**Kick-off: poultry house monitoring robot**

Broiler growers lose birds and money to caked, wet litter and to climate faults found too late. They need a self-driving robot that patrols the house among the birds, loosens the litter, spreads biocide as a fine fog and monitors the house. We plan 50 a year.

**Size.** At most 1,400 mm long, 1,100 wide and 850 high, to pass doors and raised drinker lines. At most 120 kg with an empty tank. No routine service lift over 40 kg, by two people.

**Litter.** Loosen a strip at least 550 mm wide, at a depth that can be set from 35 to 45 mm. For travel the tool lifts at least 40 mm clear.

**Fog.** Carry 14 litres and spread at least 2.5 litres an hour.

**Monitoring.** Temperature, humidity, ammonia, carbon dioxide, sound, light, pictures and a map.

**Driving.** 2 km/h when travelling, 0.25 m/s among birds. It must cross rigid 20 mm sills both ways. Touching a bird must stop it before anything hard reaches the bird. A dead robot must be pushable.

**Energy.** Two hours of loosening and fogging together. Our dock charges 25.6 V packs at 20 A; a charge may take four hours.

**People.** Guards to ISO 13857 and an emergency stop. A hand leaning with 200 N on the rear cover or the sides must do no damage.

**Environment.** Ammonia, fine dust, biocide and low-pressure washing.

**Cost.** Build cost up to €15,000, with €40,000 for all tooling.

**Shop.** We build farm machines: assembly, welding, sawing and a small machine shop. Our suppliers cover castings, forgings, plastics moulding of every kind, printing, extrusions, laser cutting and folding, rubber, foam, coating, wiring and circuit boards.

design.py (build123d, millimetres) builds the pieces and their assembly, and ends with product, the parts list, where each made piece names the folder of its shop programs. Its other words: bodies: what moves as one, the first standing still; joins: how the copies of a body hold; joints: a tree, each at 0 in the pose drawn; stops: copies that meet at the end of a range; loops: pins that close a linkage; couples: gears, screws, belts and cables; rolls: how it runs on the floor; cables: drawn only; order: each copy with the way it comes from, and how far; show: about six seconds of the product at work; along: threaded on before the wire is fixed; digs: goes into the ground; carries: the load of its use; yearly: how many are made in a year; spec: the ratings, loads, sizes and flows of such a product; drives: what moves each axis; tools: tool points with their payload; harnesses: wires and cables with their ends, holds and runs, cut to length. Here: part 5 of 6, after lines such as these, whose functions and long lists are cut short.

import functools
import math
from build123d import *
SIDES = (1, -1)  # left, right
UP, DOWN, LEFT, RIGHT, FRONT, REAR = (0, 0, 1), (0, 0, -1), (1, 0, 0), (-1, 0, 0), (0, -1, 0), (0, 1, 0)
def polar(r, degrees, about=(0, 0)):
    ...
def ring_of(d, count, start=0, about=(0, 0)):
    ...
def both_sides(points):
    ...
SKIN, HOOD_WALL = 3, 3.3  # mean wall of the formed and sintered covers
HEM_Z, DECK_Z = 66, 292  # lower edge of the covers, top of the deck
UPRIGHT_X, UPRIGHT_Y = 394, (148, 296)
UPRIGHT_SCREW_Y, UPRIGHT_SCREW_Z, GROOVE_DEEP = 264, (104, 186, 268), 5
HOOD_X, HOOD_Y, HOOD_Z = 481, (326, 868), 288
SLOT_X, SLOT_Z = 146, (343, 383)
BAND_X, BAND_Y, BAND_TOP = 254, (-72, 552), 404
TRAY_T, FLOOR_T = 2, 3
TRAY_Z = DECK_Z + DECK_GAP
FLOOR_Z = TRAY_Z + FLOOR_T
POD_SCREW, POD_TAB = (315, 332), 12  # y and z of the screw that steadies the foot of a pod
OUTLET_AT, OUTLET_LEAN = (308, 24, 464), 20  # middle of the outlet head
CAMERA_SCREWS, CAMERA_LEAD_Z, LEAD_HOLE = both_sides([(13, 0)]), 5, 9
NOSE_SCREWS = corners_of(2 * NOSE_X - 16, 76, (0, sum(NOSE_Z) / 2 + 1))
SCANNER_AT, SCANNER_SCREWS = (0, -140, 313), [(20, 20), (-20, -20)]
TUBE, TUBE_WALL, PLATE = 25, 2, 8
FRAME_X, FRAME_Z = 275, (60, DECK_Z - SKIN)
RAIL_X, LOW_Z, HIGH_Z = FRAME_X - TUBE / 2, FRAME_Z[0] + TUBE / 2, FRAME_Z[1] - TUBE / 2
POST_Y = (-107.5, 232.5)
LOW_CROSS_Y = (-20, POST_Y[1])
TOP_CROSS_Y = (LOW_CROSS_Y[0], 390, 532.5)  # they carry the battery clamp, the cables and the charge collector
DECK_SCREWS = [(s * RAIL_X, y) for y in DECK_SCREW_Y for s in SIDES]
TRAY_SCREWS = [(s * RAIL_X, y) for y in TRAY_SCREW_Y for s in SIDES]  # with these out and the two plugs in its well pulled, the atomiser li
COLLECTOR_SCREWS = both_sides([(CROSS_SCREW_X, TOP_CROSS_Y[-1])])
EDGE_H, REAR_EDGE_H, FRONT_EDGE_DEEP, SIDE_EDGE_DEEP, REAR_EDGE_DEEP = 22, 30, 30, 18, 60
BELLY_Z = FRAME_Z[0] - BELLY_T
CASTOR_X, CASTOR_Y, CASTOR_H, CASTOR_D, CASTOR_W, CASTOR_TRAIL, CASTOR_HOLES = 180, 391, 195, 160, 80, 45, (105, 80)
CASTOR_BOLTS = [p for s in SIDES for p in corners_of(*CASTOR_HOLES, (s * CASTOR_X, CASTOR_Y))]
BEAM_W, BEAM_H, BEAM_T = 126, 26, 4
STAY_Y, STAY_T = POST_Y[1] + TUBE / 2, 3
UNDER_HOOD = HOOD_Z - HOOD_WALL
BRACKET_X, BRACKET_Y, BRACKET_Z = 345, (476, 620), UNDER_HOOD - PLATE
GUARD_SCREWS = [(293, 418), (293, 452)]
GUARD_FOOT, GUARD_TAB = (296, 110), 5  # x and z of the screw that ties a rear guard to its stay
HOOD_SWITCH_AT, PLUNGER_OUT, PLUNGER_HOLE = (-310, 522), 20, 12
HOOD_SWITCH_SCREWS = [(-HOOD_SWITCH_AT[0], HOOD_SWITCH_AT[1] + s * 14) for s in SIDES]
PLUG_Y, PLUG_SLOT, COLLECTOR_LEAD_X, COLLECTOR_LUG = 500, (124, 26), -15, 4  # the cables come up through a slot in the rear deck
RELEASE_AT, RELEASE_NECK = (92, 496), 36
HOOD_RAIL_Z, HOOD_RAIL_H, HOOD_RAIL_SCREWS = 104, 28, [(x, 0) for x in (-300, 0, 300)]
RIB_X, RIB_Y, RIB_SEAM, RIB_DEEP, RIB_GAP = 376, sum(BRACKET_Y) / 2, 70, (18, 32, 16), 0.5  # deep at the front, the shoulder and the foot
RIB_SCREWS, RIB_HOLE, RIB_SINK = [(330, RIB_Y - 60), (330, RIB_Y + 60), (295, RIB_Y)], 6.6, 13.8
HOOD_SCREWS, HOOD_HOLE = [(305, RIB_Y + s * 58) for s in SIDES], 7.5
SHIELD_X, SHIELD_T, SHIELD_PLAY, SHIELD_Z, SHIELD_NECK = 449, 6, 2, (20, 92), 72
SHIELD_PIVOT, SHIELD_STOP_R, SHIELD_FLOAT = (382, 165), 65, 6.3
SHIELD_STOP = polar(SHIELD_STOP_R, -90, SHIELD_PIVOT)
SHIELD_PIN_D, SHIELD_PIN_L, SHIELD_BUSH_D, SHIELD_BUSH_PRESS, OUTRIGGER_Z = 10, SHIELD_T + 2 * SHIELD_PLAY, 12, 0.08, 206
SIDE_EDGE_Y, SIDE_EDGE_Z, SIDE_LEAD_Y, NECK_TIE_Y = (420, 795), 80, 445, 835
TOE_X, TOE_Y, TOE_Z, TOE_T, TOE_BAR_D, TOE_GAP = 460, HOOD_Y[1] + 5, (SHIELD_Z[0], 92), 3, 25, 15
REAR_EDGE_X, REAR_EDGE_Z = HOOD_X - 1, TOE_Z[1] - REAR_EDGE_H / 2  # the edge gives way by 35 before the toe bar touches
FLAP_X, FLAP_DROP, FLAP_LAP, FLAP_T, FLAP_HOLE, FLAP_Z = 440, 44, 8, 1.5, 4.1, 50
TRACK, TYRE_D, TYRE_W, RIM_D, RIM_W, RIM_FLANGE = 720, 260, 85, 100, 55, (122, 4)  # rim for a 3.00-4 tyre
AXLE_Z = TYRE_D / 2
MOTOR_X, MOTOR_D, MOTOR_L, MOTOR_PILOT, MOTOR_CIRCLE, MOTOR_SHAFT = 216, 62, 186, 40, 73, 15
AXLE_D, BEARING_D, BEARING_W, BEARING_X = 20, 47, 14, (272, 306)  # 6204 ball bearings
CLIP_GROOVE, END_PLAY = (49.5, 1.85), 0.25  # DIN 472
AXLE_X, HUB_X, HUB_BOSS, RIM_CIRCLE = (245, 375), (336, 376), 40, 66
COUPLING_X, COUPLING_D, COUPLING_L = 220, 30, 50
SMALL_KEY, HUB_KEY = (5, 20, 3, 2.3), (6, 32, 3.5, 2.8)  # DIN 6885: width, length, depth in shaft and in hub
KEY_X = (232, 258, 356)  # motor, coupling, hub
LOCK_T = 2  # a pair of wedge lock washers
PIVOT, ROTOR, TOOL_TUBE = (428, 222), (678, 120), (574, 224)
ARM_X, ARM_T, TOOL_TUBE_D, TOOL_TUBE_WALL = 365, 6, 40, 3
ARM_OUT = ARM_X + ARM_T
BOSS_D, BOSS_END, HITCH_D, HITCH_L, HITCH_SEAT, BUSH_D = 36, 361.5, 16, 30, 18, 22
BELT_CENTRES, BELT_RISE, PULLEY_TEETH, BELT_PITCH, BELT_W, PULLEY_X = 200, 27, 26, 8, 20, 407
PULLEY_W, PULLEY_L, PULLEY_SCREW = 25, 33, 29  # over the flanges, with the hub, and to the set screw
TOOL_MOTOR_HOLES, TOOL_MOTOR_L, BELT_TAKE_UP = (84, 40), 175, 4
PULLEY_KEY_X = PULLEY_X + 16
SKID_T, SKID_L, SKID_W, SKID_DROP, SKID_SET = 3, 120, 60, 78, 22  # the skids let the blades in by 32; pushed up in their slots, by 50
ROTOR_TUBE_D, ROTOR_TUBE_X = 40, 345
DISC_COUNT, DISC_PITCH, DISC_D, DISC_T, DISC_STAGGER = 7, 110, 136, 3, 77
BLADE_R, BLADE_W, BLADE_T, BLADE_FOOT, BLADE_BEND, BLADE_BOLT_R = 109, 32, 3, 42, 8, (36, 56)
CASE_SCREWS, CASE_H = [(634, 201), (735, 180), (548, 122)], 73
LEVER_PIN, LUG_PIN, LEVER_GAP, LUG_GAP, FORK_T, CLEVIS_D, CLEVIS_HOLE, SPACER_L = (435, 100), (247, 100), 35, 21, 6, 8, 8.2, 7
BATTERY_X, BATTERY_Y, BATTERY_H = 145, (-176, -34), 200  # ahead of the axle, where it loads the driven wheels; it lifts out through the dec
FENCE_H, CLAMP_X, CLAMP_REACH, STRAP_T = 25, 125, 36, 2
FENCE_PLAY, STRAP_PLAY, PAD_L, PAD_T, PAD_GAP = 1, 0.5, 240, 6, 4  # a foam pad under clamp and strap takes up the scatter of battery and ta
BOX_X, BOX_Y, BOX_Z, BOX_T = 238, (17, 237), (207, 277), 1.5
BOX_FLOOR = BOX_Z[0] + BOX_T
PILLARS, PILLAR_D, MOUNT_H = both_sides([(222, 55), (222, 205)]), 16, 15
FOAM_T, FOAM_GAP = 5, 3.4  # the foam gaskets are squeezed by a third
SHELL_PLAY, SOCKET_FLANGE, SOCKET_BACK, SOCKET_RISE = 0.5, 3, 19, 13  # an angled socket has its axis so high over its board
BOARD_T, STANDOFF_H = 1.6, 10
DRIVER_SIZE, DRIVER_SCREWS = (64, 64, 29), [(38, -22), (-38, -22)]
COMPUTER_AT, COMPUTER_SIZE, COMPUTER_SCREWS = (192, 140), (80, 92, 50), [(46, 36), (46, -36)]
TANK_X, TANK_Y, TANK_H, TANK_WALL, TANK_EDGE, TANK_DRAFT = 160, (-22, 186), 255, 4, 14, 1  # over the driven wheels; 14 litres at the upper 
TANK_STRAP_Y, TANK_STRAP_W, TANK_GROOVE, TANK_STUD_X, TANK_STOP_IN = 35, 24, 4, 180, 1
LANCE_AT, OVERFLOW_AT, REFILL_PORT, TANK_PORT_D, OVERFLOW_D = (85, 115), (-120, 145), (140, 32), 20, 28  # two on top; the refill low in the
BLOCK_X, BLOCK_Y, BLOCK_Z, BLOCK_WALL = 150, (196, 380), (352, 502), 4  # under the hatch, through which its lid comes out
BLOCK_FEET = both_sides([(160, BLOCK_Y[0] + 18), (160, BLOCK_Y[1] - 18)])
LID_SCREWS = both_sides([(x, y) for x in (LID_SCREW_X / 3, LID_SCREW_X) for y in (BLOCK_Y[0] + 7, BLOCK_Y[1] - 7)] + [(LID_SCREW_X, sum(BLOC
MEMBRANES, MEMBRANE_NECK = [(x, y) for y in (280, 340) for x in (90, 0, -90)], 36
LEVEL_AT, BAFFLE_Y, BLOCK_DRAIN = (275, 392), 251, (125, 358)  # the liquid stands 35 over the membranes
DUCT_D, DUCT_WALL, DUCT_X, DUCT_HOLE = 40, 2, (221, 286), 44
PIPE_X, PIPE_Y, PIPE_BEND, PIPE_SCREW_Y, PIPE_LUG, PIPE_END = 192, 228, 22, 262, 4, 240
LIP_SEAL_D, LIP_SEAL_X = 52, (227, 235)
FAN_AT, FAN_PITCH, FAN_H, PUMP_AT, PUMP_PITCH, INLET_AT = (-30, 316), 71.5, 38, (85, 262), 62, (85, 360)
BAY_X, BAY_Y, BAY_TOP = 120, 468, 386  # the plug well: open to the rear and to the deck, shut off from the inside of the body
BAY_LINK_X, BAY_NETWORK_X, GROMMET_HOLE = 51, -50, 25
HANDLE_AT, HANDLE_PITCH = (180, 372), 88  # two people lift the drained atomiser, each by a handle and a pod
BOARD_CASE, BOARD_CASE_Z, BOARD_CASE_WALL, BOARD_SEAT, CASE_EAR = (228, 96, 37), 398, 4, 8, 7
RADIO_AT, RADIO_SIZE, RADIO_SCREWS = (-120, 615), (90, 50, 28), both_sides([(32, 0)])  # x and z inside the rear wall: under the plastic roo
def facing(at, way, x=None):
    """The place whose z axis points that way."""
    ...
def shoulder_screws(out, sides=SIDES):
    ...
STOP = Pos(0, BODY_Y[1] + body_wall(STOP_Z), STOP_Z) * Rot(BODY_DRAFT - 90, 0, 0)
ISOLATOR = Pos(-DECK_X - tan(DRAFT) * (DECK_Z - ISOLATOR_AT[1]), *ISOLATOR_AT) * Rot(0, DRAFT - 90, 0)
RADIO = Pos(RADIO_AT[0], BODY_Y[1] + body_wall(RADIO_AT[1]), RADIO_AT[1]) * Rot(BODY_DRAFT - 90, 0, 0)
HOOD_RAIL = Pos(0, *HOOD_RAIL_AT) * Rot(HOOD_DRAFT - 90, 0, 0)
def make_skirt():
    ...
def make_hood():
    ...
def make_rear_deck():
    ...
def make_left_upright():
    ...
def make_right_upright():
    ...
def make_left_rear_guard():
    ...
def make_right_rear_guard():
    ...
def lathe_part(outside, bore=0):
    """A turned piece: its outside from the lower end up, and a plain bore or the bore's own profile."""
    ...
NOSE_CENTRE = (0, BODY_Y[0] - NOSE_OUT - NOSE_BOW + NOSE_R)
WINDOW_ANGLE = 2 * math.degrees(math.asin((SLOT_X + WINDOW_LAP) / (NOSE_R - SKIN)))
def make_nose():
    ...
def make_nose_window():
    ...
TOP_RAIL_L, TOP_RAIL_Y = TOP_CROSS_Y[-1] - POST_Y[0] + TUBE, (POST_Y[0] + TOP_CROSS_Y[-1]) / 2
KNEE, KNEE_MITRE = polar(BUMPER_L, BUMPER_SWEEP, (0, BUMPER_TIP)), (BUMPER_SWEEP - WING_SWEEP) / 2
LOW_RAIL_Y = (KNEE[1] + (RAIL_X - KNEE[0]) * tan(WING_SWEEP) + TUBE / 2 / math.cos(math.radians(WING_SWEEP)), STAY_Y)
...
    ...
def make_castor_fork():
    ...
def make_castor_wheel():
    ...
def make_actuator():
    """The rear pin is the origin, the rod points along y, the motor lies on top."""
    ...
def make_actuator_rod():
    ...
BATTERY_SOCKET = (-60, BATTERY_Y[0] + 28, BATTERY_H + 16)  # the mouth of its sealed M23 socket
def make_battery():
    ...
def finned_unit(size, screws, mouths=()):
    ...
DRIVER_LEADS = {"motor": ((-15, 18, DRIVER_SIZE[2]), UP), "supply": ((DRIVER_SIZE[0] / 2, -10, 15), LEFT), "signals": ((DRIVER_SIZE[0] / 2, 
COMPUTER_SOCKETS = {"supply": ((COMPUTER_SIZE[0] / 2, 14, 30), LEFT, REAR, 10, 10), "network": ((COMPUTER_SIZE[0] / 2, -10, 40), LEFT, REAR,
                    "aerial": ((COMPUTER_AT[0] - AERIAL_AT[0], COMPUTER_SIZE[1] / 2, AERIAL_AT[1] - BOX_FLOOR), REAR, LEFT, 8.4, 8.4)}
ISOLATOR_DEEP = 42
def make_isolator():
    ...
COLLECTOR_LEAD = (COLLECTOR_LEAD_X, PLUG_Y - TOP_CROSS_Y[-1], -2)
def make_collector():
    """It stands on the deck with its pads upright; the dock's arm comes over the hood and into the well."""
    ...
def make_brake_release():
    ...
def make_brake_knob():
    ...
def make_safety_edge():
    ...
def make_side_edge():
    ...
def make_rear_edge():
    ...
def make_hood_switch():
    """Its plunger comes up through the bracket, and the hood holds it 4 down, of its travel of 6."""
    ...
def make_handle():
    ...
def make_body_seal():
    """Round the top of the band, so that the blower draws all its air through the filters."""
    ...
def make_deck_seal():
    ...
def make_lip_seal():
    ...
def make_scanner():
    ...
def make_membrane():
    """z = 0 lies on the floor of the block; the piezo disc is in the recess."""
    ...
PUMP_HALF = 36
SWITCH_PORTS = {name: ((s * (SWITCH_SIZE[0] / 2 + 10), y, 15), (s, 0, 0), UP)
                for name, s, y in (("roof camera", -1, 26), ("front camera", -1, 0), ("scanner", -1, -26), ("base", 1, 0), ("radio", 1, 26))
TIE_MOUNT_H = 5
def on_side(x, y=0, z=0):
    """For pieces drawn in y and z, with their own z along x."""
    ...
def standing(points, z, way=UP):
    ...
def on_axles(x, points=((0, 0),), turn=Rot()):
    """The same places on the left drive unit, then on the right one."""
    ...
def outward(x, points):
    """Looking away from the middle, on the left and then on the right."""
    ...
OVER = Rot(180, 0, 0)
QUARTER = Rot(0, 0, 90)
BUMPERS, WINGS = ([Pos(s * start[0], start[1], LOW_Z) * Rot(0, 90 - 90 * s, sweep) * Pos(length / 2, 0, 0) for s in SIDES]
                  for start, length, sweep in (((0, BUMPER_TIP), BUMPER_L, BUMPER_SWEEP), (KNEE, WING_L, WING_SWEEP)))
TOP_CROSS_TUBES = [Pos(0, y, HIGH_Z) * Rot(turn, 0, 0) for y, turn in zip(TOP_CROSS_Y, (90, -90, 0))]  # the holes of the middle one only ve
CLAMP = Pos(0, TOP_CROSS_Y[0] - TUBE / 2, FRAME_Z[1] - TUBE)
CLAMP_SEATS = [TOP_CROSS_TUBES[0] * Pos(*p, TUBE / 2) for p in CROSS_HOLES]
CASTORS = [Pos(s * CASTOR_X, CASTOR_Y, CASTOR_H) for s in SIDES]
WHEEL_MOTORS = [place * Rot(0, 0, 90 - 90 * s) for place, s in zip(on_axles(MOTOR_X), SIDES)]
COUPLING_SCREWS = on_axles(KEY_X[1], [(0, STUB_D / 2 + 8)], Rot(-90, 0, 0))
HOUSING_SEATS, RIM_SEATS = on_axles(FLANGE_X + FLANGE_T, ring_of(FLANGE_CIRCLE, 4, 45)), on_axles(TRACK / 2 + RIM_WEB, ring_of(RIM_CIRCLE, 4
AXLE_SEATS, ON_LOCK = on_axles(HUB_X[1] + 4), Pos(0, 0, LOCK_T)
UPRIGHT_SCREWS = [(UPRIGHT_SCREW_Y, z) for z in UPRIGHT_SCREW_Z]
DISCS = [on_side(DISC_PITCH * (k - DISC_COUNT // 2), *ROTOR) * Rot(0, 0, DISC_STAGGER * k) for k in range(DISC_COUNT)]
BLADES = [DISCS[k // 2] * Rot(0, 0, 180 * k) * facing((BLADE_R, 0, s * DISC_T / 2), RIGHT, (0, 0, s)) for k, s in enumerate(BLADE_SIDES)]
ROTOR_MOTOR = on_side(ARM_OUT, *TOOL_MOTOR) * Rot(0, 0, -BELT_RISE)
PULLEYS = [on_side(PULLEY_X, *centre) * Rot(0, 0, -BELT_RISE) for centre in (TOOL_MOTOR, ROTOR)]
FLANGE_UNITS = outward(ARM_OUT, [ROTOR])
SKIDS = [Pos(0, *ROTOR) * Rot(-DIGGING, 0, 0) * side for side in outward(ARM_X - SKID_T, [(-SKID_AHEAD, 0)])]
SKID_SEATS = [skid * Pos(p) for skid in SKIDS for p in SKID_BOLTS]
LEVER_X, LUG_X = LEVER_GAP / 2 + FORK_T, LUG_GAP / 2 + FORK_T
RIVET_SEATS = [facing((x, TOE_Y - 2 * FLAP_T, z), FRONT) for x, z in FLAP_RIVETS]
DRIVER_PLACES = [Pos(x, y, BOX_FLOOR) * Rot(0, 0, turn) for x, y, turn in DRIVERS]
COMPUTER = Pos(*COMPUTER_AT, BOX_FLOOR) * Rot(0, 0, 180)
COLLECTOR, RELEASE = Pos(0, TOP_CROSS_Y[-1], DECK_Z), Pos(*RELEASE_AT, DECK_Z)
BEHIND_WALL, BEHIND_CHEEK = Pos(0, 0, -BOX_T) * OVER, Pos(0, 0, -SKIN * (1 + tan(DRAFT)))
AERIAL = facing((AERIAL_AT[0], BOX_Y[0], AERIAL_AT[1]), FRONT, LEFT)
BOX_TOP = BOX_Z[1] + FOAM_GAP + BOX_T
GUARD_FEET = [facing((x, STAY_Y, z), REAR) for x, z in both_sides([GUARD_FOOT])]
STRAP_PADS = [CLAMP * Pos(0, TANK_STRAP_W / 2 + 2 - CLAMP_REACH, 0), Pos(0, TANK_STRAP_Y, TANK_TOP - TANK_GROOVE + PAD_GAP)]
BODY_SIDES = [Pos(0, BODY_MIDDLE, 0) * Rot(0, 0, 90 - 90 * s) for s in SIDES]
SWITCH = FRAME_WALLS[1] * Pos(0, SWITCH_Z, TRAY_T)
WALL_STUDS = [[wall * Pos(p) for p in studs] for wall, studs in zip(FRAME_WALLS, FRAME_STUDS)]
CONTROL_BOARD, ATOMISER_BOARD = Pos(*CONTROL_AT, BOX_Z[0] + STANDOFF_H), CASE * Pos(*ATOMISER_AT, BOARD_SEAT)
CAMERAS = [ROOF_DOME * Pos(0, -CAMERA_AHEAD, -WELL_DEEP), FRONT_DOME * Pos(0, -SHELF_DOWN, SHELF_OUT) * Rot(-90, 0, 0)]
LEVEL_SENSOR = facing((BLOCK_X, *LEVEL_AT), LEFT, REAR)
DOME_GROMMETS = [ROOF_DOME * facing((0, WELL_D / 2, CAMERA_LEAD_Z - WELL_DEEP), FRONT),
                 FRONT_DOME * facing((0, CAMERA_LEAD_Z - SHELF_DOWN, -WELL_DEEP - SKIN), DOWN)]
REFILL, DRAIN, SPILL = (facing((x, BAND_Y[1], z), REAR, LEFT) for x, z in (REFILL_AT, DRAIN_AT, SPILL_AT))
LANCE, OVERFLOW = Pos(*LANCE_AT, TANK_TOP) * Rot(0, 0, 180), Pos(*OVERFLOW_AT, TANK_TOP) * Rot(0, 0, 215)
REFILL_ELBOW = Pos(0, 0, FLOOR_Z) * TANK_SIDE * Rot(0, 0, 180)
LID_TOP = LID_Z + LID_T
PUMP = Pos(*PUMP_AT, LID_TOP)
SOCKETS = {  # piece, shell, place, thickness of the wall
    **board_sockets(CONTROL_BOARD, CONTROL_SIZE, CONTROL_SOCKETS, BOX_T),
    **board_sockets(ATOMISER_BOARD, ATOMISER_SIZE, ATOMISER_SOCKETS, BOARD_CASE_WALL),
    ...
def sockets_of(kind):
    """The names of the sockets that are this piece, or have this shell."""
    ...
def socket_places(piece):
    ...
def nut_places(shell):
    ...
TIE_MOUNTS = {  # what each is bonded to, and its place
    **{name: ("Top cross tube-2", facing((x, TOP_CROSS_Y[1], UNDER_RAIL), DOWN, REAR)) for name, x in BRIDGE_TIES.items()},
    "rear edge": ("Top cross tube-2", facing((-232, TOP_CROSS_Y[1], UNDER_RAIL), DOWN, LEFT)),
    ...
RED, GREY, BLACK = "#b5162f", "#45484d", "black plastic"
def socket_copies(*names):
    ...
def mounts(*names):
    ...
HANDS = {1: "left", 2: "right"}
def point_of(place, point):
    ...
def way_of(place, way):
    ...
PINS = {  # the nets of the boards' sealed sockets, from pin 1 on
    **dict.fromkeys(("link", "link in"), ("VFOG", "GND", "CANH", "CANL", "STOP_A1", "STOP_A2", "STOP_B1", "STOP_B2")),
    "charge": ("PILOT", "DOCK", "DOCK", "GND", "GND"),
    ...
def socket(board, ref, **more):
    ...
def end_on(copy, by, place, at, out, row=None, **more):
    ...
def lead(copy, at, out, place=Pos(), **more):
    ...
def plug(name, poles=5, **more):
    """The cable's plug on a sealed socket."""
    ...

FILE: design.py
def behind(name):
    """The wires at the back of a panel socket."""
    return lead(*socket_copies(name), (0, 0, -SOCKET_BACK), DOWN, SOCKETS[name][2])


def tie(name, d):
    place = TIE_MOUNTS[name][1]
    return {"tie": mounts(name)[0], "at": point_of(place, (0, 0, TIE_MOUNT_H + d / 2 + 0.1)), "along": way_of(place, LEFT)}


def in_dome_grommet(k):
    place = DOME_GROMMETS[k - 1]
    return {"by": f"Dome grommet-{k}", "at": point_of(place, (0, 0, -SKIN / 2)), "along": way_of(place, UP)}


def cable(kind, d, *cores, **more):
    """cores: net, pin at the first end, pin at the second, colour, amps."""
    return {"cables": [{"kind": kind, "d": d, "from": "a", "to": "b", **({"cores": [[net, str(a), str(b), *rest] for net, a, b, *rest in cores]} if cores else {}),
                        **more}]}


def loose(*wires):
    return {"wires": [[net, f"a.{a}", f"b.{b}", *rest] for net, a, b, *rest in wires]}


def harness(name, after, first, way, second, content, **run):
    """From one end to the other; way holds free lengths, points and holds in turn."""
    holds = {f"hold {k}": step for k, step in enumerate((step for step in way if isinstance(step, dict)), 1)}
    names = iter(holds)
    via = ["a", *(next(names) if isinstance(step, dict) else step for step in way), "b"]
    return {"name": name, "after": after, "ends": {"a": first, "b": second}, "holds": holds, "runs": [{"via": via, **run}], **content}

def at_driver(k, which):
    return lead(f"Motor driver-{k}", *DRIVER_LEADS[which], DRIVER_PLACES[k - 1])


def at_computer(which, plug, **more):
    return end_on("Computer-1", plug, COMPUTER, *COMPUTER_SOCKETS[which][:3], **more)


def at_switch(port, **more):
    return end_on("Network switch-1", "M12 8", SWITCH, *SWITCH_PORTS[port], keyed="any port serves", **more)


COLOURS = ("brown", "white", "blue", "black", "grey", "pink", "violet", "orange", "green", "yellow", "red", "turquoise")


def cores_of(nets, *amps, wire="", fine=""):
    """Pin to pin. amps: of the first cores; the others carry signals, in the size called fine."""
    return [(net, pin, pin, f"{wire if pin <= len(amps) else fine} {COLOURS[pin - 1]}".strip(), amps[pin - 1] if pin <= len(amps) else 0.3)
            for pin, net in enumerate(nets, 1)]


def supply_pair(net, plus, size, amps):
    """plus: the pins of the live wire at the two ends."""
    return loose((net, *plus, f"{size} red silicone", amps), ("GND", 3 - plus[0], 3 - plus[1], f"{size} black silicone", amps))


def fitting(copy, place, at, out):
    return end_on(copy, "fitting", place, at, out)


VOLTS = 25.6
WHEEL_AMPS, ROTOR_AMPS, LIFT_AMPS, LOGIC_AMPS, CHARGE_AMPS = 7.5, 12, 1.5, 1.2, 20  # at rated torque; a charge takes three hours
MEMBRANE_AMPS, BLOWER_AMPS, PUMP_AMPS = 1.25, 1.6, 0.4
FOG_AMPS = len(MEMBRANES) * MEMBRANE_AMPS + BLOWER_AMPS + PUMP_AMPS
DRIVER_AMPS = (WHEEL_AMPS, WHEEL_AMPS, ROTOR_AMPS)
WORKING_AMPS = sum(DRIVER_AMPS) + FOG_AMPS + LIFT_AMPS + LOGIC_AMPS  # everything at its rating together: 39
MEAN_AMPS = sum(DRIVER_AMPS) / 2 + FOG_AMPS + LOGIC_AMPS  # scarifying and fogging, with the drives at half their rating: 620 W, for 2 hours
ROTOR_NETS = ("U", "V", "W", "0V", "+5V", "HALL_A", "HALL_B", "HALL_C")
WHEEL_NETS = (*ROTOR_NETS, "ENCODER_A", "ENCODER_B", "BRAKE+", "BRAKE-")
DRIVER_NETS, COMPUTER_NETS = ("FORWARD", "CANH", "REVERSE", "CANL"), ("VPC", "GND", "CANH", "CANL")
THREADED = {"fitted_in_place": True}  # on the bench, once the lead is through its grommet
NETWORK, HOSE = cable("Cat6", 5, amps=0.5), cable("PVC hose", 10)
LINK = cable("8x2.5 flex cable", 10, *cores_of(PINS["link"], FOG_AMPS, FOG_AMPS, fine="0.25 mm2"))
EDGE_LEAD = cable("4x0.34 flex cable", 5.2, *cores_of(PINS["rear edge"]))  # both chains run out through the three edges, and back
BEHIND_ISOLATOR = ISOLATOR * BEHIND_CHEEK * Pos(0, 0, -ISOLATOR_DEEP)

# The motor and link cables are hybrids, named by their count of cores and their largest size
HARNESSES = [
    harness("Battery", "Battery-1", lead("Isolator-1", (10, -8, 0), DOWN, BEHIND_ISOLATOR), [155],
            end_on("Battery-1", "M23 2", Pos(0, 0, FRAME_Z[0]), BATTERY_SOCKET, RIGHT, REAR, amps=50, mm2=8, keyed="pins here, sleeves at the box"),
            supply_pair("VBAT", (1, 1), "8 mm2", WORKING_AMPS)),
    harness("Isolator", "@skirt", lead("Isolator-1", (-10, 0, 0), DOWN, BEHIND_ISOLATOR), [125], plug("battery", 2, amps=50, mm2=8),
            supply_pair("VSYS", (1, 1), "8 mm2", WORKING_AMPS)),
    harness("Box supply", "Unit screw-1", behind("battery"), [58], socket("Control", "J1"), supply_pair("VSYS", (1, 2), "8 mm2", WORKING_AMPS)),
    harness("Computer supply", "Unit screw-1", socket("Control", "J8", out=LEFT), [146], at_computer("supply", "Mini-Fit 2x2"),
            loose(*cores_of(COMPUTER_NETS, LOGIC_AMPS, LOGIC_AMPS, wire="AWG22", fine="AWG22")), cover="twisted"),
    harness("Aerial", "Unit screw-1", lead("Aerial-1", (0, 0, -8), DOWN, AERIAL), [57], at_computer("aerial", "SMA"), cable("coax", 2.5)),
    harness("Box network", "Unit screw-1", behind("network"), [225, (0, 185, 256)], at_computer("network", "RJ45"), NETWORK),
    harness("Charge", "Collector screw-1", lead("Charge collector-1", COLLECTOR_LEAD, DOWN, COLLECTOR), [140, tie("charge", 10), 98], plug("charge"),
            cable("5x2.5 flex cable", 10, *cores_of(PINS["charge"], 0.1, *[CHARGE_AMPS / 2] * 4))),
    harness("Rotor motor", "Clevis clip-2", end_on("Rotor gearmotor-1", "M23 8", ROTOR_MOTOR, (0, 0, -TOOL_MOTOR_L - 14), DOWN, LEFT),
            [170, tie("rotor motor", 10), 73], plug("rotor motor", 12),
            cable("8x2.5 screened robot cable", 10, *cores_of(ROTOR_NETS, *[ROTOR_AMPS] * 3, fine="0.25 mm2"))),
    harness("Lift", "Clevis clip-2", lead("Lift actuator-1", (0, 29, 66), UP, Pos(0, *LUG_PIN)), [145, (-35, 315, 208)], plug("lift"),
            cable("5x0.34 flex cable", 5, *cores_of(PINS["lift"], LIFT_AMPS, 0.01, 0.01, LIFT_AMPS))),
    harness("Hood switch", "@box", lead("Hood switch-1", (8, 0, -17), LEFT, Pos(*HOOD_SWITCH_AT, BRACKET_Z - PLATE)), [225, tie("hood", 5.2), 110], plug("hood"),
            cable("4x0.34 cable", 5.2, *cores_of(PINS["hood"]))),
    harness("Brake release", "@rear deck", lead("Brake release-1", (*polar(RELEASE_NECK / 2 - 1.5, -125), -19), (*polar(1, -125), 0), RELEASE),
            [105, tie("release 1", 5.2), 98, tie("release 2", 5.2), 200, (-132, 405, 246)], plug("release"), cable("4x0.34 cable", 5.2, *cores_of(PINS["release"]))),
    harness("Front edge", "@box", lead("Safety edge-1", (-KNEE[0], KNEE[1] - 20, LOW_Z + EDGE_H / 2), UP),
            [235, tie("belly front", 5.2), 270, tie("belly rear", 5.2), 195, (-114, 280, 150)], plug("front edge"),
            cable("4x0.34 cable", 5.2, *cores_of(PINS["front edge"]))),
    harness("Rear edge", "Shield pin-3", lead("Side edge-2", (-SHIELD_X - SHIELD_T, SIDE_LEAD_Y, SIDE_EDGE_Z), LEFT),
            [220, (-412, 425, 140), (-412, 412, 205), tie("outrigger 1", 5.2), 45, tie("outrigger 2", 5.2), 105, tie("rear edge", 5.2), 130],
            plug("rear edge", **THREADED), EDGE_LEAD),
    *[harness(f"{HANDS[k].title()} edge", "Side edge-2", lead(f"Side edge-{k}", (s * (SHIELD_X + SHIELD_T + 3), SIDE_EDGE_Y[1], SIDE_EDGE_Z), (-s * 0.2, 1, 0)),
              [41, {"tie": f"Side shield-{k}", "at": (s * (SHIELD_X + SHIELD_T / 2), NECK_TIE_Y, SHIELD_NECK + 3), "along": REAR}, 41.5],
              lead("Rear edge-1", (s * (SHIELD_X + SHIELD_T / 2), TOE_Y + TOE_T, REAR_EDGE_Z), FRONT), EDGE_LEAD) for k, s in zip(HANDS, SIDES)],
    harness("Link", "@rear deck", plug("link", 8), [99, tie("link", 10), 165, (BAY_LINK_X, PLUG_Y, DECK_Z)], plug("well link", 8, after="@tray"), LINK),
    harness("Network", "@rear deck", plug("network", 8), [110, tie("network", 5), 170, (BAY_NETWORK_X, PLUG_Y, DECK_Z)], plug("well network", 8, after="@tray"), NETWORK),
    harness("Module link", "Wall nut-1", behind("well link"), [345, (170, 450, 520)], plug("link in", 8), LINK),
    harness("Module network", "Wall nut-5", behind("well network"), [290], at_switch("base"), NETWORK),
    harness("Radio", "Radio screw-1", lead("Radio-1", (-30, 10, -SKIN - RADIO_SIZE[2]), DOWN, RADIO), [225], at_switch("radio", after="@body"), NETWORK),
    harness("Scanner", "Wall nut-5", lead("Laser scanner-1", (0, SCANNER_AT[1] + 25, SCANNER_LEAD_Z), REAR),
            [170, (0, BAND_Y[0], SCANNER_LEAD_Z), tie("nose", 5), 165, tie("tray side", 5), 225, (-233, 95, 390)], at_switch("scanner"), NETWORK),
    harness("Roof camera", "@dome 1", lead("Camera base-1", (0, 19, CAMERA_LEAD_Z), REAR, CAMERAS[0]),
            [57, in_dome_grommet(1), 90, tie("roof camera", 5), 245, (-195, 90, 575)], at_switch("roof camera", after="@body", **THREADED), NETWORK),
    harness("Front camera", "@dome 2", lead("Camera base-2", (0, 19, CAMERA_LEAD_Z), REAR, CAMERAS[1]),
            [27.5, in_dome_grommet(2), 210, (0, -22, 510), (5, -20, 590), tie("front camera", 5), 320, (-200, 60, 570)],
            at_switch("front camera", after="@body", **THREADED), NETWORK),
    harness("Level sensor", "@block", lead("Level sensor-1", (0, 0, 10), UP, LEVEL_SENSOR), [180, (190, 275, 490)], plug("level"),
            cable("3x0.25 cable", 4, *cores_of(PINS["level"]))),
    harness("Blower", "@block", lead("Blower-1", (20, -40, 6), FRONT, Pos(*FAN_AT, LID_TOP)), [90, tie("lid", 5), 230], plug("blower"),
            cable("2x0.5 cable", 5, *cores_of(PINS["blower"], BLOWER_AMPS, BLOWER_AMPS))),
    harness("Pump", "@block", lead("Pump-1", (18.5, 0, 45), LEFT, PUMP), [175], plug("pump"), cable("2x0.5 cable", 5, *cores_of(PINS["pump"], PUMP_AMPS, PUMP_AMPS))),
    harness("Tank floats", "@block", lead("Suction lance-1", (-8, 0, HOSE_Z), RIGHT, LANCE), [195], plug("floats"), cable("3x0.25 cable", 4, *cores_of(PINS["floats"]))),
    harness("Stop button", "Stop contacts-1", end_on("Stop contacts-1", "ferrule", STOP, (0, 0, -47), DOWN, REAR, pitch=8), [180, tie("stop", 5.2), 285, (180, 290, 605)],
            plug("stop", after="@body"), cable("4x0.34 cable", 5.2, *cores_of(PINS["stop"]))),
    harness("Climate", "Climate screw-1", plug("climate"), [375, (120, 420, 560)], plug("sensors", after="@body"),
            cable("5x0.25 screened cable", 5.5, *cores_of(PINS["climate"]))),
    harness("Suction hose", "@block", fitting("Suction lance-1", LANCE, (0, -TANK_PORT_D, HOSE_Z), FRONT), [107], fitting("Pump-1", PUMP, (0, -PUMP_HALF, HOSE_Z), FRONT), HOSE),
    harness("Feed hose", "Pump-1", fitting("Pump-1", PUMP, (0, PUMP_HALF, HOSE_Z), REAR), [42], fitting("Block lid-1", Pos(*INLET_AT, LID_TOP), (0, -BARB_L, HOSE_Z), FRONT),
            HOSE),
    harness("Refill hose", "Stud nut-1", fitting("Refill coupling-1", REFILL, (0, 0, -26), DOWN), [380], fitting("Refill elbow-1", REFILL_ELBOW, (0, -TANK_PORT_D, HOSE_Z), FRONT),
            HOSE),
    harness("Drain hose", "Stud nut-1", fitting("Drain coupling-1", DRAIN, (0, 0, -26), DOWN), [150],
            fitting("Atomising block-1", Pos(), (BLOCK_DRAIN[0], BLOCK_Y[1] + BARB_L, BLOCK_DRAIN[1]), REAR), HOSE),
    harness("Overflow hose", "Stud nut-3", fitting("Overflow outlet-1", SPILL, (0, 0, -26), DOWN), [480, (-178, 380, 450), (-182, 270, 555)],
            fitting("Overflow elbow-1", OVERFLOW, (0, -OVERFLOW_D, HOSE_Z), FRONT), cable("PVC hose", 18)),
]
DRIVER_LEAD_L = ((115, 85, 100), (79, 50, 74), (48, 55, 100))  # supply, signals, motor
for k, (name, nets, amps, lengths) in enumerate(zip(sockets_of("Motor socket"), (WHEEL_NETS, WHEEL_NETS, ROTOR_NETS), DRIVER_AMPS, DRIVER_LEAD_L), 1):
    own = {"keyed": "its lead reaches no other socket"}
    HARNESSES += [
        harness(f"Driver {k} supply", "Unit screw-1", at_driver(k, "supply"), [lengths[0]], socket("Control", f"J{1 + k}", **own), supply_pair(f"VDRV{k}", (2, 2), "AWG12", amps)),
        harness(f"Driver {k} signals", "Unit screw-1", at_driver(k, "signals"), [lengths[1]], socket("Control", f"J{4 + k}", **own),
                loose(*cores_of(DRIVER_NETS, fine="AWG24")), cover="twisted"),
        harness(f"Driver {k} motor", "Unit screw-1", at_driver(k, "motor"), [lengths[2]], behind(name), loose(*cores_of(nets, *[amps] * 3, wire="AWG14 silicone", fine="AWG26"))),
    ]
for k, s in zip(HANDS, SIDES):
    HARNESSES.append(harness(f"{HANDS[k].title()} motor", "@box", lead(f"Wheel gearmotor-{k}", MOTOR_LEAD, FRONT, WHEEL_MOTORS[k - 1]), [310, (s * 105, 180, 145)],
                             plug(f"{HANDS[k]} motor", 12, exit=REAR), cable("12x1.5 screened cable", 9, *cores_of(WHEEL_NETS, *[WHEEL_AMPS] * 3, fine="0.25 mm2"))))

LOOM_Y, LOOM_Z = sum(y for _, y in MEMBRANES) / len(MEMBRANES), BLOCK_Z[0] - 22
HARNESSES.append({
    "name": "Membranes", "after": "Membrane nut-1",
    "ends": {"board": plug("membranes", 12, after="@block"),
             **{f"m{k}": lead(f"Membrane unit-{k}", (x + 15, y, LOOM_Z), LEFT) for k, (x, y) in enumerate(MEMBRANES, 1)}},
    "holds": {"wall": tie("loom", 7), **{f"fork {k}": {"at": (x + 55, LOOM_Y, LOOM_Z), "along": LEFT} for k, (x, _) in enumerate(MEMBRANES[:3], 1)}},
    "runs": [[f"m{k}", 55, f"fork {(k - 1) % 3 + 1}"] for k in range(1, 7)] + [{"via": ["fork 3", 92, "fork 2", 92, "fork 1", 120, "wall", 140, "board"],
                                                                                "cover": "braid"}],
    "wires": [[f"FOG{k}_{pole}", f"board.{k + 6 * n}", f"m{k}.{n + 1}", f"AWG22 {colour}", MEMBRANE_AMPS] for k in range(1, 7)
              for n, (pole, colour) in enumerate((("P", "red"), ("N", "black")))],
})

# By two Bowden cables, a quarter turn of the knob in the plug well pulls both wheel brakes open, so that a dead robot can be pushed.
# Its contacts open both stop channels, so nothing drives until it is turned back.
BRAKE_CABLES = [{"d": 5, "finish": BLACK, "through": [
    ["frame", (RELEASE_AT[0] + s * 5, RELEASE_AT[1] - 15, DECK_Z - 28), FRONT], ["frame", (RELEASE_AT[0] + s * 5, TOP_CROSS_Y[1], 252), (0, -1, -0.25)],
    ["frame", (80 + s * 8, BOX_Y[1], 195), (-0.3, -1, -0.2)], ["frame", point_of(motor, BRAKE_CABLE), FRONT]]} for s, motor in zip(SIDES, WHEEL_MOTORS)]

if __name__ == "__main__":

    def each(piece, places):
        return [place * piece for place in places]

    assembly = Compound(children=[
        *each(make_low_rail(), [Pos(s * RAIL_X, sum(LOW_RAIL_Y) / 2, LOW_Z) * Rot(0, 90 - 90 * s, 90) for s in SIDES]),  # Low rail
        *each(make_low_cross_tube(), [Pos(0, y, LOW_Z) for y in LOW_CROSS_Y]),  # Low cross tube
        *each(make_bumper_bar(), BUMPERS),  # Bumper bar
        *each(make_bumper_wing(), WINGS),  # Bumper wing
        *each(make_post(), [Pos(s * RAIL_X, y, sum(FRAME_Z) / 2) * Rot(0, 90, 0) for s in SIDES for y in POST_Y]),  # Post
        *each(make_top_rail(), [Pos(s * RAIL_X, TOP_RAIL_Y, HIGH_Z) * QUARTER for s in SIDES]),  # Top rail
        *each(make_top_cross_tube(), TOP_CROSS_TUBES),  # Top cross tube
        Pos() * make_belly_plate(),  # Belly plate-1
        Pos(0, BATTERY_Y[0] - FENCE_PLAY, FRAME_Z[0]) * make_battery_fence(),  # Battery fence-1
        *each(make_drive_plate(), outward(FRAME_X, [(0, AXLE_Z)])),  # Drive plate
        *each(make_hanger(), [on_side(x, CASTOR_Y, CASTOR_H) for x in (FRAME_X, -FRAME_X - PLATE)]),  # Hanger
        Pos(0, CASTOR_Y, CASTOR_H) * make_castor_beam(),  # Castor beam-1
        *each(make_hitch_boss(), outward(FRAME_X + PLATE, [PIVOT])),  # Hitch boss
        *each(make_outrigger(), [Pos(s * (SHIELD_LUG_X - OUTRIGGER_L / 2), SHIELD_PIVOT[0], OUTRIGGER_Z) for s in SIDES]),  # Outrigger
        *each(make_shield_lug(), outward(SHIELD_LUG_X, [SHIELD_PIVOT])),  # Shield lug
        *each(make_hood_bracket(), [Pos(0, 0, BRACKET_Z - PLATE / 2) * Rot(0, 90 - 90 * s, 0) for s in SIDES]),  # Hood bracket
        *each(make_upright_stay(), [Pos(0, 0, UPRIGHT_SCREW_Z[1]) * Rot(0, 90 - 90 * s, 0) for s in SIDES]),  # Upright stay
        *each(make_actuator_lug(), [on_side(x, *LUG_PIN) for x in (LUG_GAP / 2, -LUG_X)]),  # Actuator lug
        *each(make_rivet_nut(), standing(DECK_SCREWS + TRAY_SCREWS + COLLECTOR_SCREWS, FRAME_Z[1]) + CLAMP_SEATS),  # Rivet nut
        *each(clinch_nut(5), [p * OVER for p in GUARD_FEET]),  # Guard nut
        *each(clinch_nut(5), [p * OVER for p in outward(UPRIGHT_X - GROOVE_DEEP - SKIN - STAY_T, UPRIGHT_SCREWS)]),  # Stay nut
        *each(cap_screw(6, 16), standing(PILLARS, BELLY_Z, DOWN)),  # Belly screw
        Pos(0, 0, LOW_Z) * make_safety_edge(),  # Safety edge-1
        Pos(*HOOD_SWITCH_AT, BRACKET_Z - PLATE) * make_hood_switch(),  # Hood switch-1
        *each(cap_screw(4, 30), standing([(-x, y) for x, y in HOOD_SWITCH_SCREWS], BRACKET_Z - PLATE - 23, DOWN)),  # Hood switch screw
        *each(make_castor_plate(), CASTORS),  # Castor plate
        *each(make_castor_fork(), CASTORS),  # Castor fork
        *each(make_castor_wheel(), [castor * on_side(0, *CASTOR_AXLE) for castor in CASTORS]),  # Castor wheel
        *each(stepped(10.5, 0, (20, 2)), standing(CASTOR_BOLTS, CASTOR_H + BEAM_T)),  # Castor washer
        *each(hex_bolt(10, 25), standing(CASTOR_BOLTS, CASTOR_H + BEAM_T + 2)),  # Castor bolt
        *each(lock_nut(10), standing(CASTOR_BOLTS, CASTOR_H - 4, DOWN)),  # Castor nut

        *each(make_bearing_housing(), on_axles(MOTOR_X)),  # Bearing housing
        *each(make_axle(), on_axles(AXLE_X[0])),  # Axle
        *each(stepped(AXLE_D, 0, (28.6, BEARING_W)), on_axles(BEARING_X[0]) + on_axles(BEARING_X[1])),  # Axle bearing inner
        *each(stepped(28.7, 0, (BEARING_D, BEARING_W)), on_axles(BEARING_X[0]) + on_axles(BEARING_X[1])),  # Axle bearing outer
        *each(open_ring(CLIP_GROOVE[0], 41, 7.3, 1.75), on_axles(CLIP_X + END_PLAY)),  # Bearing circlip
        *each(make_seal_sleeve(), on_axles(CLIP_X)),  # Seal sleeve
        *each(make_shaft_seal(), on_axles(SEAL_X)),  # Shaft seal
        *each(make_coupling(), on_axles(COUPLING_X)),  # Coupling
        *each(stepped(0, -8, (5, 0)), COUPLING_SCREWS),  # Coupling set screw
        *each(make_wheel_motor(), WHEEL_MOTORS),  # Wheel gearmotor
        *each(motor_shaft(AXLE_X[0] - 1 - MOTOR_X, KEY_X[0] - MOTOR_X), on_axles(MOTOR_X)),  # Wheel gearmotor shaft
        *each(parallel_key(SMALL_KEY), on_axles(KEY_X[0], [(MOTOR_SHAFT / 2, 0)]) + on_axles(KEY_X[1], [(MOTOR_SHAFT / 2, 0)])),  # Coupling key
        *each(cap_screw(5, 20), on_axles(MOTOR_X - 8, ring_of(MOTOR_CIRCLE, 4, 45), OVER)),  # Gearmotor screw
        *each(stepped(8.7, 0, (13.5, LOCK_T)), HOUSING_SEATS + RIM_SEATS + AXLE_SEATS),  # Lock washer
        *each(cap_screw(8, 20), [seat * ON_LOCK for seat in HOUSING_SEATS]),  # Housing screw
        *each(parallel_key(HUB_KEY), on_axles(KEY_X[2], [(AXLE_D / 2, 0)])),  # Hub key
        *each(make_wheel_hub(), on_axles(HUB_START)),  # Wheel hub
        *each(make_tyre(), on_axles(TRACK / 2)),  # Tyre
        *each(make_rim_half(), on_axles(TRACK / 2)),  # Rim half
        *each(cap_screw(8, 20), [seat * ON_LOCK for seat in RIM_SEATS]),  # Rim screw
        *each(stepped(8.4, 0, (32, 4)), on_axles(HUB_X[1])),  # Axle washer
        *each(cap_screw(8, 20), [seat * ON_LOCK for seat in AXLE_SEATS]),  # Axle screw

        Pos(0, 0, FRAME_Z[0]) * make_battery(),  # Battery-1
        CLAMP * make_battery_clamp(),  # Battery clamp-1
        *each(make_strap_pad(), STRAP_PADS),  # Strap pad
        *each(button_screw(6, 16, 13.6), [seat * Pos(0, 0, STRAP_T) for seat in CLAMP_SEATS]),  # Battery screw
        *each(make_box_pillar(), standing(PILLARS, FRAME_Z[0])),  # Box pillar
        *each(stepped(0, -12, (6, 0), (20, MOUNT_H), (6, MOUNT_H + 12)), standing(PILLARS, BOX_Z[0] - MOUNT_H)),  # Box mount
        Pos() * make_electronics_box(),  # Electronics box-1
        *each(make_box_end(), [on_side(x) for x in (BOX_X - BOX_T, -BOX_X)]),  # Box end
        *each(clinch_nut(4), standing(UNIT_SCREWS, BOX_Z[0], DOWN)),  # Box nut
        *each(stepped(3, 0, (4.2, STANDOFF_H)), standing(CONTROL_SCREWS, BOX_Z[0])),  # Standoff
        CONTROL_BOARD * make_control_board(),  # Control board-1
        *each(button_screw(3, 6), [p * Pos(0, 0, STANDOFF_H + BOARD_T) for p in standing(CONTROL_SCREWS, BOX_Z[0])]),  # Board screw
        *each(finned_unit(DRIVER_SIZE, DRIVER_SCREWS), DRIVER_PLACES),  # Motor driver
        COMPUTER * finned_unit(COMPUTER_SIZE, COMPUTER_SCREWS, COMPUTER_SOCKETS.values()),  # Computer-1
        *each(cap_screw(4, 8), standing(UNIT_SCREWS, BOX_FLOOR + 3)),  # Unit screw
        *each(circular_socket("M12", True), socket_places("Signal socket")),  # Signal socket
        *each(circular_socket("M17", True), socket_places("Link socket")),  # Link socket
        *each(circular_socket("M17", True), socket_places("Charge socket")),  # Charge socket
        *each(circular_socket("M17", True), socket_places("Membrane socket")),  # Membrane socket
        *each(circular_socket("M12"), socket_places("Network socket")),  # Network socket
        *each(circular_socket("M17"), socket_places("Well socket")),  # Well socket
        *each(circular_socket("M23"), socket_places("Motor socket")),  # Motor socket
        *each(circular_socket("M23"), socket_places("Battery socket")),  # Battery socket
        *each(socket_nut("M12"), nut_places("M12")),  # Small socket nut
        *each(socket_nut("M17"), nut_places("M17")),  # Medium socket nut
        *each(socket_nut("M23"), nut_places("M23")),  # Large socket nut
        ISOLATOR * BEHIND_CHEEK * make_isolator(),  # Isolator-1
        AERIAL * stepped(0, -8, (12, 0), (18, 5), (12, 22)),  # Aerial-1
        *each(panel_nut(12, 15, 3), [ISOLATOR, AERIAL * BEHIND_WALL, LEVEL_SENSOR * Pos(0, 0, -BLOCK_WALL) * OVER]),  # Panel nut
        *each(make_lid_post(), standing(PILLARS, BOX_FLOOR)),  # Lid post
        Pos(0, 0, BOX_Z[1] + FOAM_GAP) * make_box_gasket(),  # Box gasket-1
        Pos(0, sum(BOX_Y) / 2, BOX_TOP) * Rot(0, 180, 0) * make_box_lid(),  # Box lid-1
        *each(stepped(6.7, 0, (11, 1)), standing(PILLARS, BOX_TOP)),  # Sealing washer
        *each(button_screw(6, 12), standing(PILLARS, BOX_TOP + 1)),  # Box lid screw

        on_side(0, *TOOL_TUBE) * make_tool_tube(),  # Tool tube-1
        *each(make_lift_lever(), [on_side(x, *LEVER_PIN) * Rot(0, 0, LEVER_RISE) for x in (LEVER_GAP / 2, -LEVER_X)]),  # Lift lever
        on_side(ARM_X) * make_drive_arm(),  # Drive arm-1
        on_side(-ARM_OUT) * make_idle_arm(),  # Idle arm-1
        Pos() * make_liner(),  # Liner-1
        *each(make_hitch_bush(), outward(ARM_X, [PIVOT])),  # Hitch bush
        *each(make_hitch_pin(), outward(BOSS_END - HITCH_SEAT + HITCH_L, [PIVOT])),  # Hitch pin
        on_side(0, *ROTOR) * make_rotor_tube(),  # Rotor tube-1
        on_side(ROTOR_TUBE_X, *ROTOR) * Rot(0, 0, -BELT_RISE) * make_drive_stub(),  # Drive stub-1
        on_side(-ROTOR_TUBE_X, *ROTOR) * OVER * make_idle_stub(),  # Idle stub-1
        *each(make_rotor_disc(), DISCS),  # Rotor disc
        *each(make_blade(), BLADES),  # Blade
        *each(hex_bolt(6, 16), [blade * facing((-DISC_T, 0, BLADE_R - r), RIGHT, UP) for blade in BLADES for r in BLADE_BOLT_R]),  # Blade bolt
        *each(lock_nut(6), [blade * facing((BLADE_T, 0, BLADE_R - r), LEFT, UP) for blade in BLADES for r in BLADE_BOLT_R]),  # Blade nut
        on_side(ARM_X, *ROTOR) * make_slot_plug(),  # Slot plug-1
        *each(make_skid(), SKIDS),  # Skid
        *each(make_skid_bolt(), [seat * OVER for seat in SKID_SEATS]),  # Skid bolt
        *each(stepped(8.4, 0, (16, 1.6)), [seat * Pos(0, 0, SKID_T + ARM_T) for seat in SKID_SEATS]),  # Skid washer
        *each(lock_nut(8), [seat * Pos(0, 0, SKID_T + ARM_T + 1.6) for seat in SKID_SEATS]),  # Skid nut
        *each(make_flange_unit(), FLANGE_UNITS),  # Rotor bearing housing

        *each(make_unit_ring(), FLANGE_UNITS),  # Rotor bearing ring
        *each(stepped(0, -6, (6, 0)), [unit * facing((0, JOURNAL_SEAT / 2 + 6, 31), REAR) for unit in FLANGE_UNITS]),  # Ring set screw
        *each(hex_bolt(14, 40), outward(ARM_OUT + 14, UNIT_HOLES)),  # Bearing bolt
        *each(lock_nut(14), [p * OVER for p in outward(ARM_X, UNIT_HOLES)]),  # Bearing nut
        ROTOR_MOTOR * make_rotor_motor(),  # Rotor gearmotor-1
        ROTOR_MOTOR * motor_shaft(PULLEY_X + PULLEY_L - ARM_OUT, PULLEY_KEY_X - ARM_OUT),  # Rotor gearmotor shaft-1
        *each(cap_screw(5, 25), [on_side(ARM_OUT + 8, *p) for p in TOOL_MOTOR_SCREWS]),  # Tension screw
        *each(stepped(5.3, 0, (10, 1)), [on_side(ARM_X - 1, *p) for p in TOOL_MOTOR_SCREWS]),  # Tension washer
        *each(lock_nut(5), [on_side(ARM_X - 1, *p) * OVER for p in TOOL_MOTOR_SCREWS]),  # Tension nut
        *each(parallel_key(SMALL_KEY), [pulley * Pos(MOTOR_SHAFT / 2, 0, PULLEY_KEY_X - PULLEY_X) for pulley in PULLEYS]),  # Pulley key
        *each(make_pulley(), PULLEYS),  # Pulley
        *each(stepped(0, -10, (5, 0)), [pulley * facing((0, STUB_D / 2 + 10, PULLEY_SCREW), REAR) for pulley in PULLEYS]),  # Pulley set screw
        ROTOR_MOTOR * Pos(0, 0, BELT_X - ARM_OUT) * make_belt(),  # Belt-1
        on_side(ARM_OUT) * make_belt_case(),  # Belt case-1
        *each(cap_screw(4, 10), [on_side(ARM_OUT + 4, *p) for p in CASE_SCREWS]),  # Case screw
        Pos(0, *LUG_PIN) * make_actuator(),  # Lift actuator-1
        Pos(0, *LEVER_PIN) * make_actuator_rod(),  # Lift actuator rod-1
        on_side(LUG_X, *LUG_PIN) * clevis_pin(LUG_GAP),  # Clevis pin-1
        on_side(LEVER_X, *LEVER_PIN) * clevis_pin(LEVER_GAP),  # Float pin-1
        *each(stepped(CLEVIS_HOLE, 0, (16, SPACER_L)), outward(LEVER_GAP / 2 - SPACER_L - 0.3, [LEVER_PIN])),  # Pin spacer
        *each(open_ring(12, 6, 5, 0.7), [on_side(-x - 1.72, *p) for x, p in ((LUG_X, LUG_PIN), (LEVER_X, LEVER_PIN))]),  # Clevis clip

        *each(make_rib_plate(), [Pos(0, RIB_Y, BRACKET_Z) * Rot(0, 0, 90 - 90 * s) for s in SIDES]),  # Rib plate
        *each(make_hood_rib(), [on_side(x) for x in (RIB_X, -RIB_X - PLATE)]),  # Hood rib
        *each(make_rib_screw(), standing(both_sides(RIB_SCREWS), UNDER_HOOD - (RIB_SINK - 13.4) / 2)),  # Rib screw
        *each(lathe_part([(16.8, -4), (20, 0)]), standing(both_sides([(RIB_X - 14, RIB_Y + RIB_SEAM / 2 - 11)]), BRACKET_Z)),  # Tool buffer
        HOOD_RAIL * make_hood_rail(),  # Hood rail-1
        *each(make_side_shield(), [on_side(x) for x in (SHIELD_X, -SHIELD_X - SHIELD_T)]),  # Side shield
        *each(stepped(SHIELD_PIN_D + 0.05, -1, (18, 0), (SHIELD_BUSH_D + SHIELD_BUSH_PRESS, SHIELD_T)), outward(SHIELD_X, [SHIELD_PIVOT])),  # Shield bush
        *each(make_shield_pin(), outward(SHIELD_X + SHIELD_T + SHIELD_PLAY, [SHIELD_PIVOT, SHIELD_STOP])),  # Shield pin
        *each(make_side_edge(), [Pos(s * (SHIELD_X + SHIELD_T), sum(SIDE_EDGE_Y) / 2, SIDE_EDGE_Z) * Rot(0, 0, -90 * s) for s in SIDES]),  # Side edge
        on_side(0, TOE_Y + TOE_T + TOE_BAR_D / 2, TOE_GAP + TOE_BAR_D / 2) * make_toe_bar(),  # Toe bar-1
        Pos(0, TOE_Y, 0) * make_toe_plate(),  # Toe plate-1
        Pos(0, TOE_Y + TOE_T, REAR_EDGE_Z) * make_rear_edge(),  # Rear edge-1
        Pos(0, TOE_Y - FLAP_T, 0) * make_dust_flap(),  # Dust flap-1
        Pos(0, TOE_Y - 2 * FLAP_T, 0) * make_flap_strip(),  # Flap strip-1
        *each(make_blind_rivet_body(), RIVET_SEATS),  # Flap rivet
        *each(make_blind_rivet_mandrel(), RIVET_SEATS),  # Rivet mandrel

        Pos() * make_skirt(),  # Skirt-1
        Pos() * make_rear_deck(),  # Rear deck-1
        *each(make_deck_collar(), standing(DECK_SCREWS + TRAY_SCREWS, DECK_Z)),  # Deck collar
        *each(button_screw(6, 16, 13.6), standing(DECK_SCREWS, TRAY_Z)),  # Deck screw
        Pos(0, 0, DECK_Z) * make_deck_seal(),  # Deck seal-1
        COLLECTOR * make_collector(),  # Charge collector-1
        *each(button_screw(6, 20), standing(COLLECTOR_SCREWS, DECK_Z + COLLECTOR_LUG)),  # Collector screw
        RELEASE * make_brake_release(),  # Brake release-1
        RELEASE * make_brake_knob(),  # Brake knob-1
        RELEASE * Pos(0, 0, -SKIN) * OVER * panel_nut(RELEASE_NECK, 44, 6),  # Release nut-1
        Pos() * make_left_rear_guard(),  # Left rear guard-1
        Pos() * make_right_rear_guard(),  # Right rear guard-1
        *each(button_screw(5, 25), standing(both_sides(GUARD_SCREWS), DECK_Z)),  # Guard screw
        *each(button_screw(5, 10), [p * Pos(0, 0, STAY_T + GUARD_TAB) for p in GUARD_FEET]),  # Guard foot screw
        Pos() * make_left_upright(),  # Left upright-1
        Pos() * make_right_upright(),  # Right upright-1
        *each(button_screw(5, 10), outward(UPRIGHT_X - GROOVE_DEEP, UPRIGHT_SCREWS)),  # Upright screw
        Pos() * make_hood(),  # Hood-1
        *each(button_screw(5, 10, 11.8), standing(both_sides(HOOD_SCREWS), HOOD_Z) + [HOOD_RAIL * Pos(*p, HOOD_WALL) for p in HOOD_RAIL_SCREWS]),  # Hood screw

        Pos(0, 0, TRAY_Z) * make_tray_floor(),  # Tray floor-1
        *each(make_tank_stop(), [facing((0, y + s * (TANK_STOP_IN - FLOOR_T / 2), FLOOR_Z), FRONT, LEFT) for y, s in zip(TANK_Y, SIDES)]),  # Tank stop
        Pos(0, BAND_Y[0], 0) * make_front_band(),  # Front band-1
        Pos(0, BAND_Y[1], 0) * Rot(0, 0, 180) * make_rear_band(),  # Rear band-1
        Pos() * make_well_hood(),  # Well hood-1
        facing((0, BAY_Y, FLOOR_Z), FRONT, LEFT) * make_well_wall(),  # Well wall-1
        *each(make_handle(), [facing((x, BAND_Y[1], z), REAR, LEFT) for x, z in both_sides([HANDLE_AT])]),  # Handle
        *each(cap_screw(5, 10), [facing((x, BAND_Y[1] - TRAY_T, z), FRONT) for x, z in HANDLE_SCREWS]),  # Handle screw
        Pos() * make_body_seal(),  # Body seal-1
        *each(make_side_frame(), BODY_SIDES),  # Side frame
        *each(stepped(0, 0, (4, 16)), WALL_STUDS[0] + WALL_STUDS[1]),  # Wall stud
        *each(lock_nut(4), [stud * Pos(0, 0, TRAY_T + t) for studs, t in zip(WALL_STUDS, (CASE_EAR, 2)) for stud in studs]),  # Wall nut
        *each(clinch_nut(5), [p * OVER for p in shoulder_screws(-SKIN - TRAY_T)]),  # Shoulder nut
        *each(clinch_nut(5), [p * OVER for p in outward(BAND_X - TRAY_T, [POD_SCREW])]),  # Pod nut
        *each(stepped(0, 0, (5, 16)), standing(BLOCK_FEET + TANK_STUDS, TRAY_Z)),  # Floor stud
        *each(lock_nut(5), standing(BLOCK_FEET, FLOOR_Z + 4) + standing(TANK_STUDS, FLOOR_Z + STRAP_T)),  # Stud nut
        *each(button_screw(6, 20, 13.6), standing(TRAY_SCREWS, FLOOR_Z)),  # Tray screw
        facing((0, BAND_Y[0], SCANNER_LEAD_Z), REAR) * stepped(18, -2.5, (31, 0), (GROMMET_HOLE, TRAY_T), (31, TRAY_T + 2.5)),  # Nose grommet-1
        Pos() * make_nose(),  # Nose-1
        Pos(*NOSE_CENTRE, sum(SLOT_Z) / 2) * Rot(0, 0, -90 - WINDOW_ANGLE / 2) * make_nose_window(),  # Nose window-1
        Pos(SCANNER_AT) * make_scanner(),  # Laser scanner-1
        *each(cap_screw(3, 8), [Pos(SCANNER_AT) * Pos(*p, -SKIN) * OVER for p in SCANNER_SCREWS]),  # Scanner screw
        *each(stepped(4, -8, (5, 0)), [facing((x, BAND_Y[0], z), REAR) for x, z in NOSE_SCREWS]),  # Nose insert
        *each(cap_screw(4, 10), [facing((x, BAND_Y[0] + TRAY_T, z), REAR) for x, z in NOSE_SCREWS]),  # Nose screw
        Pos() * make_atomising_block(),  # Atomising block-1
        *each(make_membrane(), standing(MEMBRANES, BLOCK_Z[0] + BLOCK_WALL)),  # Membrane unit
        *each(panel_nut(MEMBRANE_NECK, 44, 6), standing(MEMBRANES, BLOCK_Z[0], DOWN)),  # Membrane nut
        LEVEL_SENSOR * stepped(0, -20, (8, -12), (12, 0), (19, 10)),  # Level sensor-1
        *each(Torus(DUCT_D / 2 + 1.5, 1.5), outward(BLOCK_X + 8, [(PIPE_Y, OUTLET_AT[2])])),  # Duct seal
        *each(make_fog_pipe(), [Pos(0, 0, OUTLET_AT[2]) * Rot(0, 90 - 90 * s, 0) for s in SIDES]),  # Fog pipe
        *each(cap_screw(4, 10), outward(PIPE_SEAT + PIPE_LUG, [(PIPE_SCREW_Y, OUTLET_AT[2])])),  # Pipe screw
        *each(make_lip_seal(), outward(LIP_SEAL_X[0], [OUTLET_AT[1:]])),  # Lip seal
        *each(stepped(4, -8, (5, 0)), standing(LID_SCREWS, BLOCK_Z[1]) + outward(PIPE_SEAT, [(PIPE_SCREW_Y, OUTLET_AT[2])])),  # Block insert
        Pos(0, 0, BLOCK_Z[1]) * make_block_gasket(),  # Block gasket-1
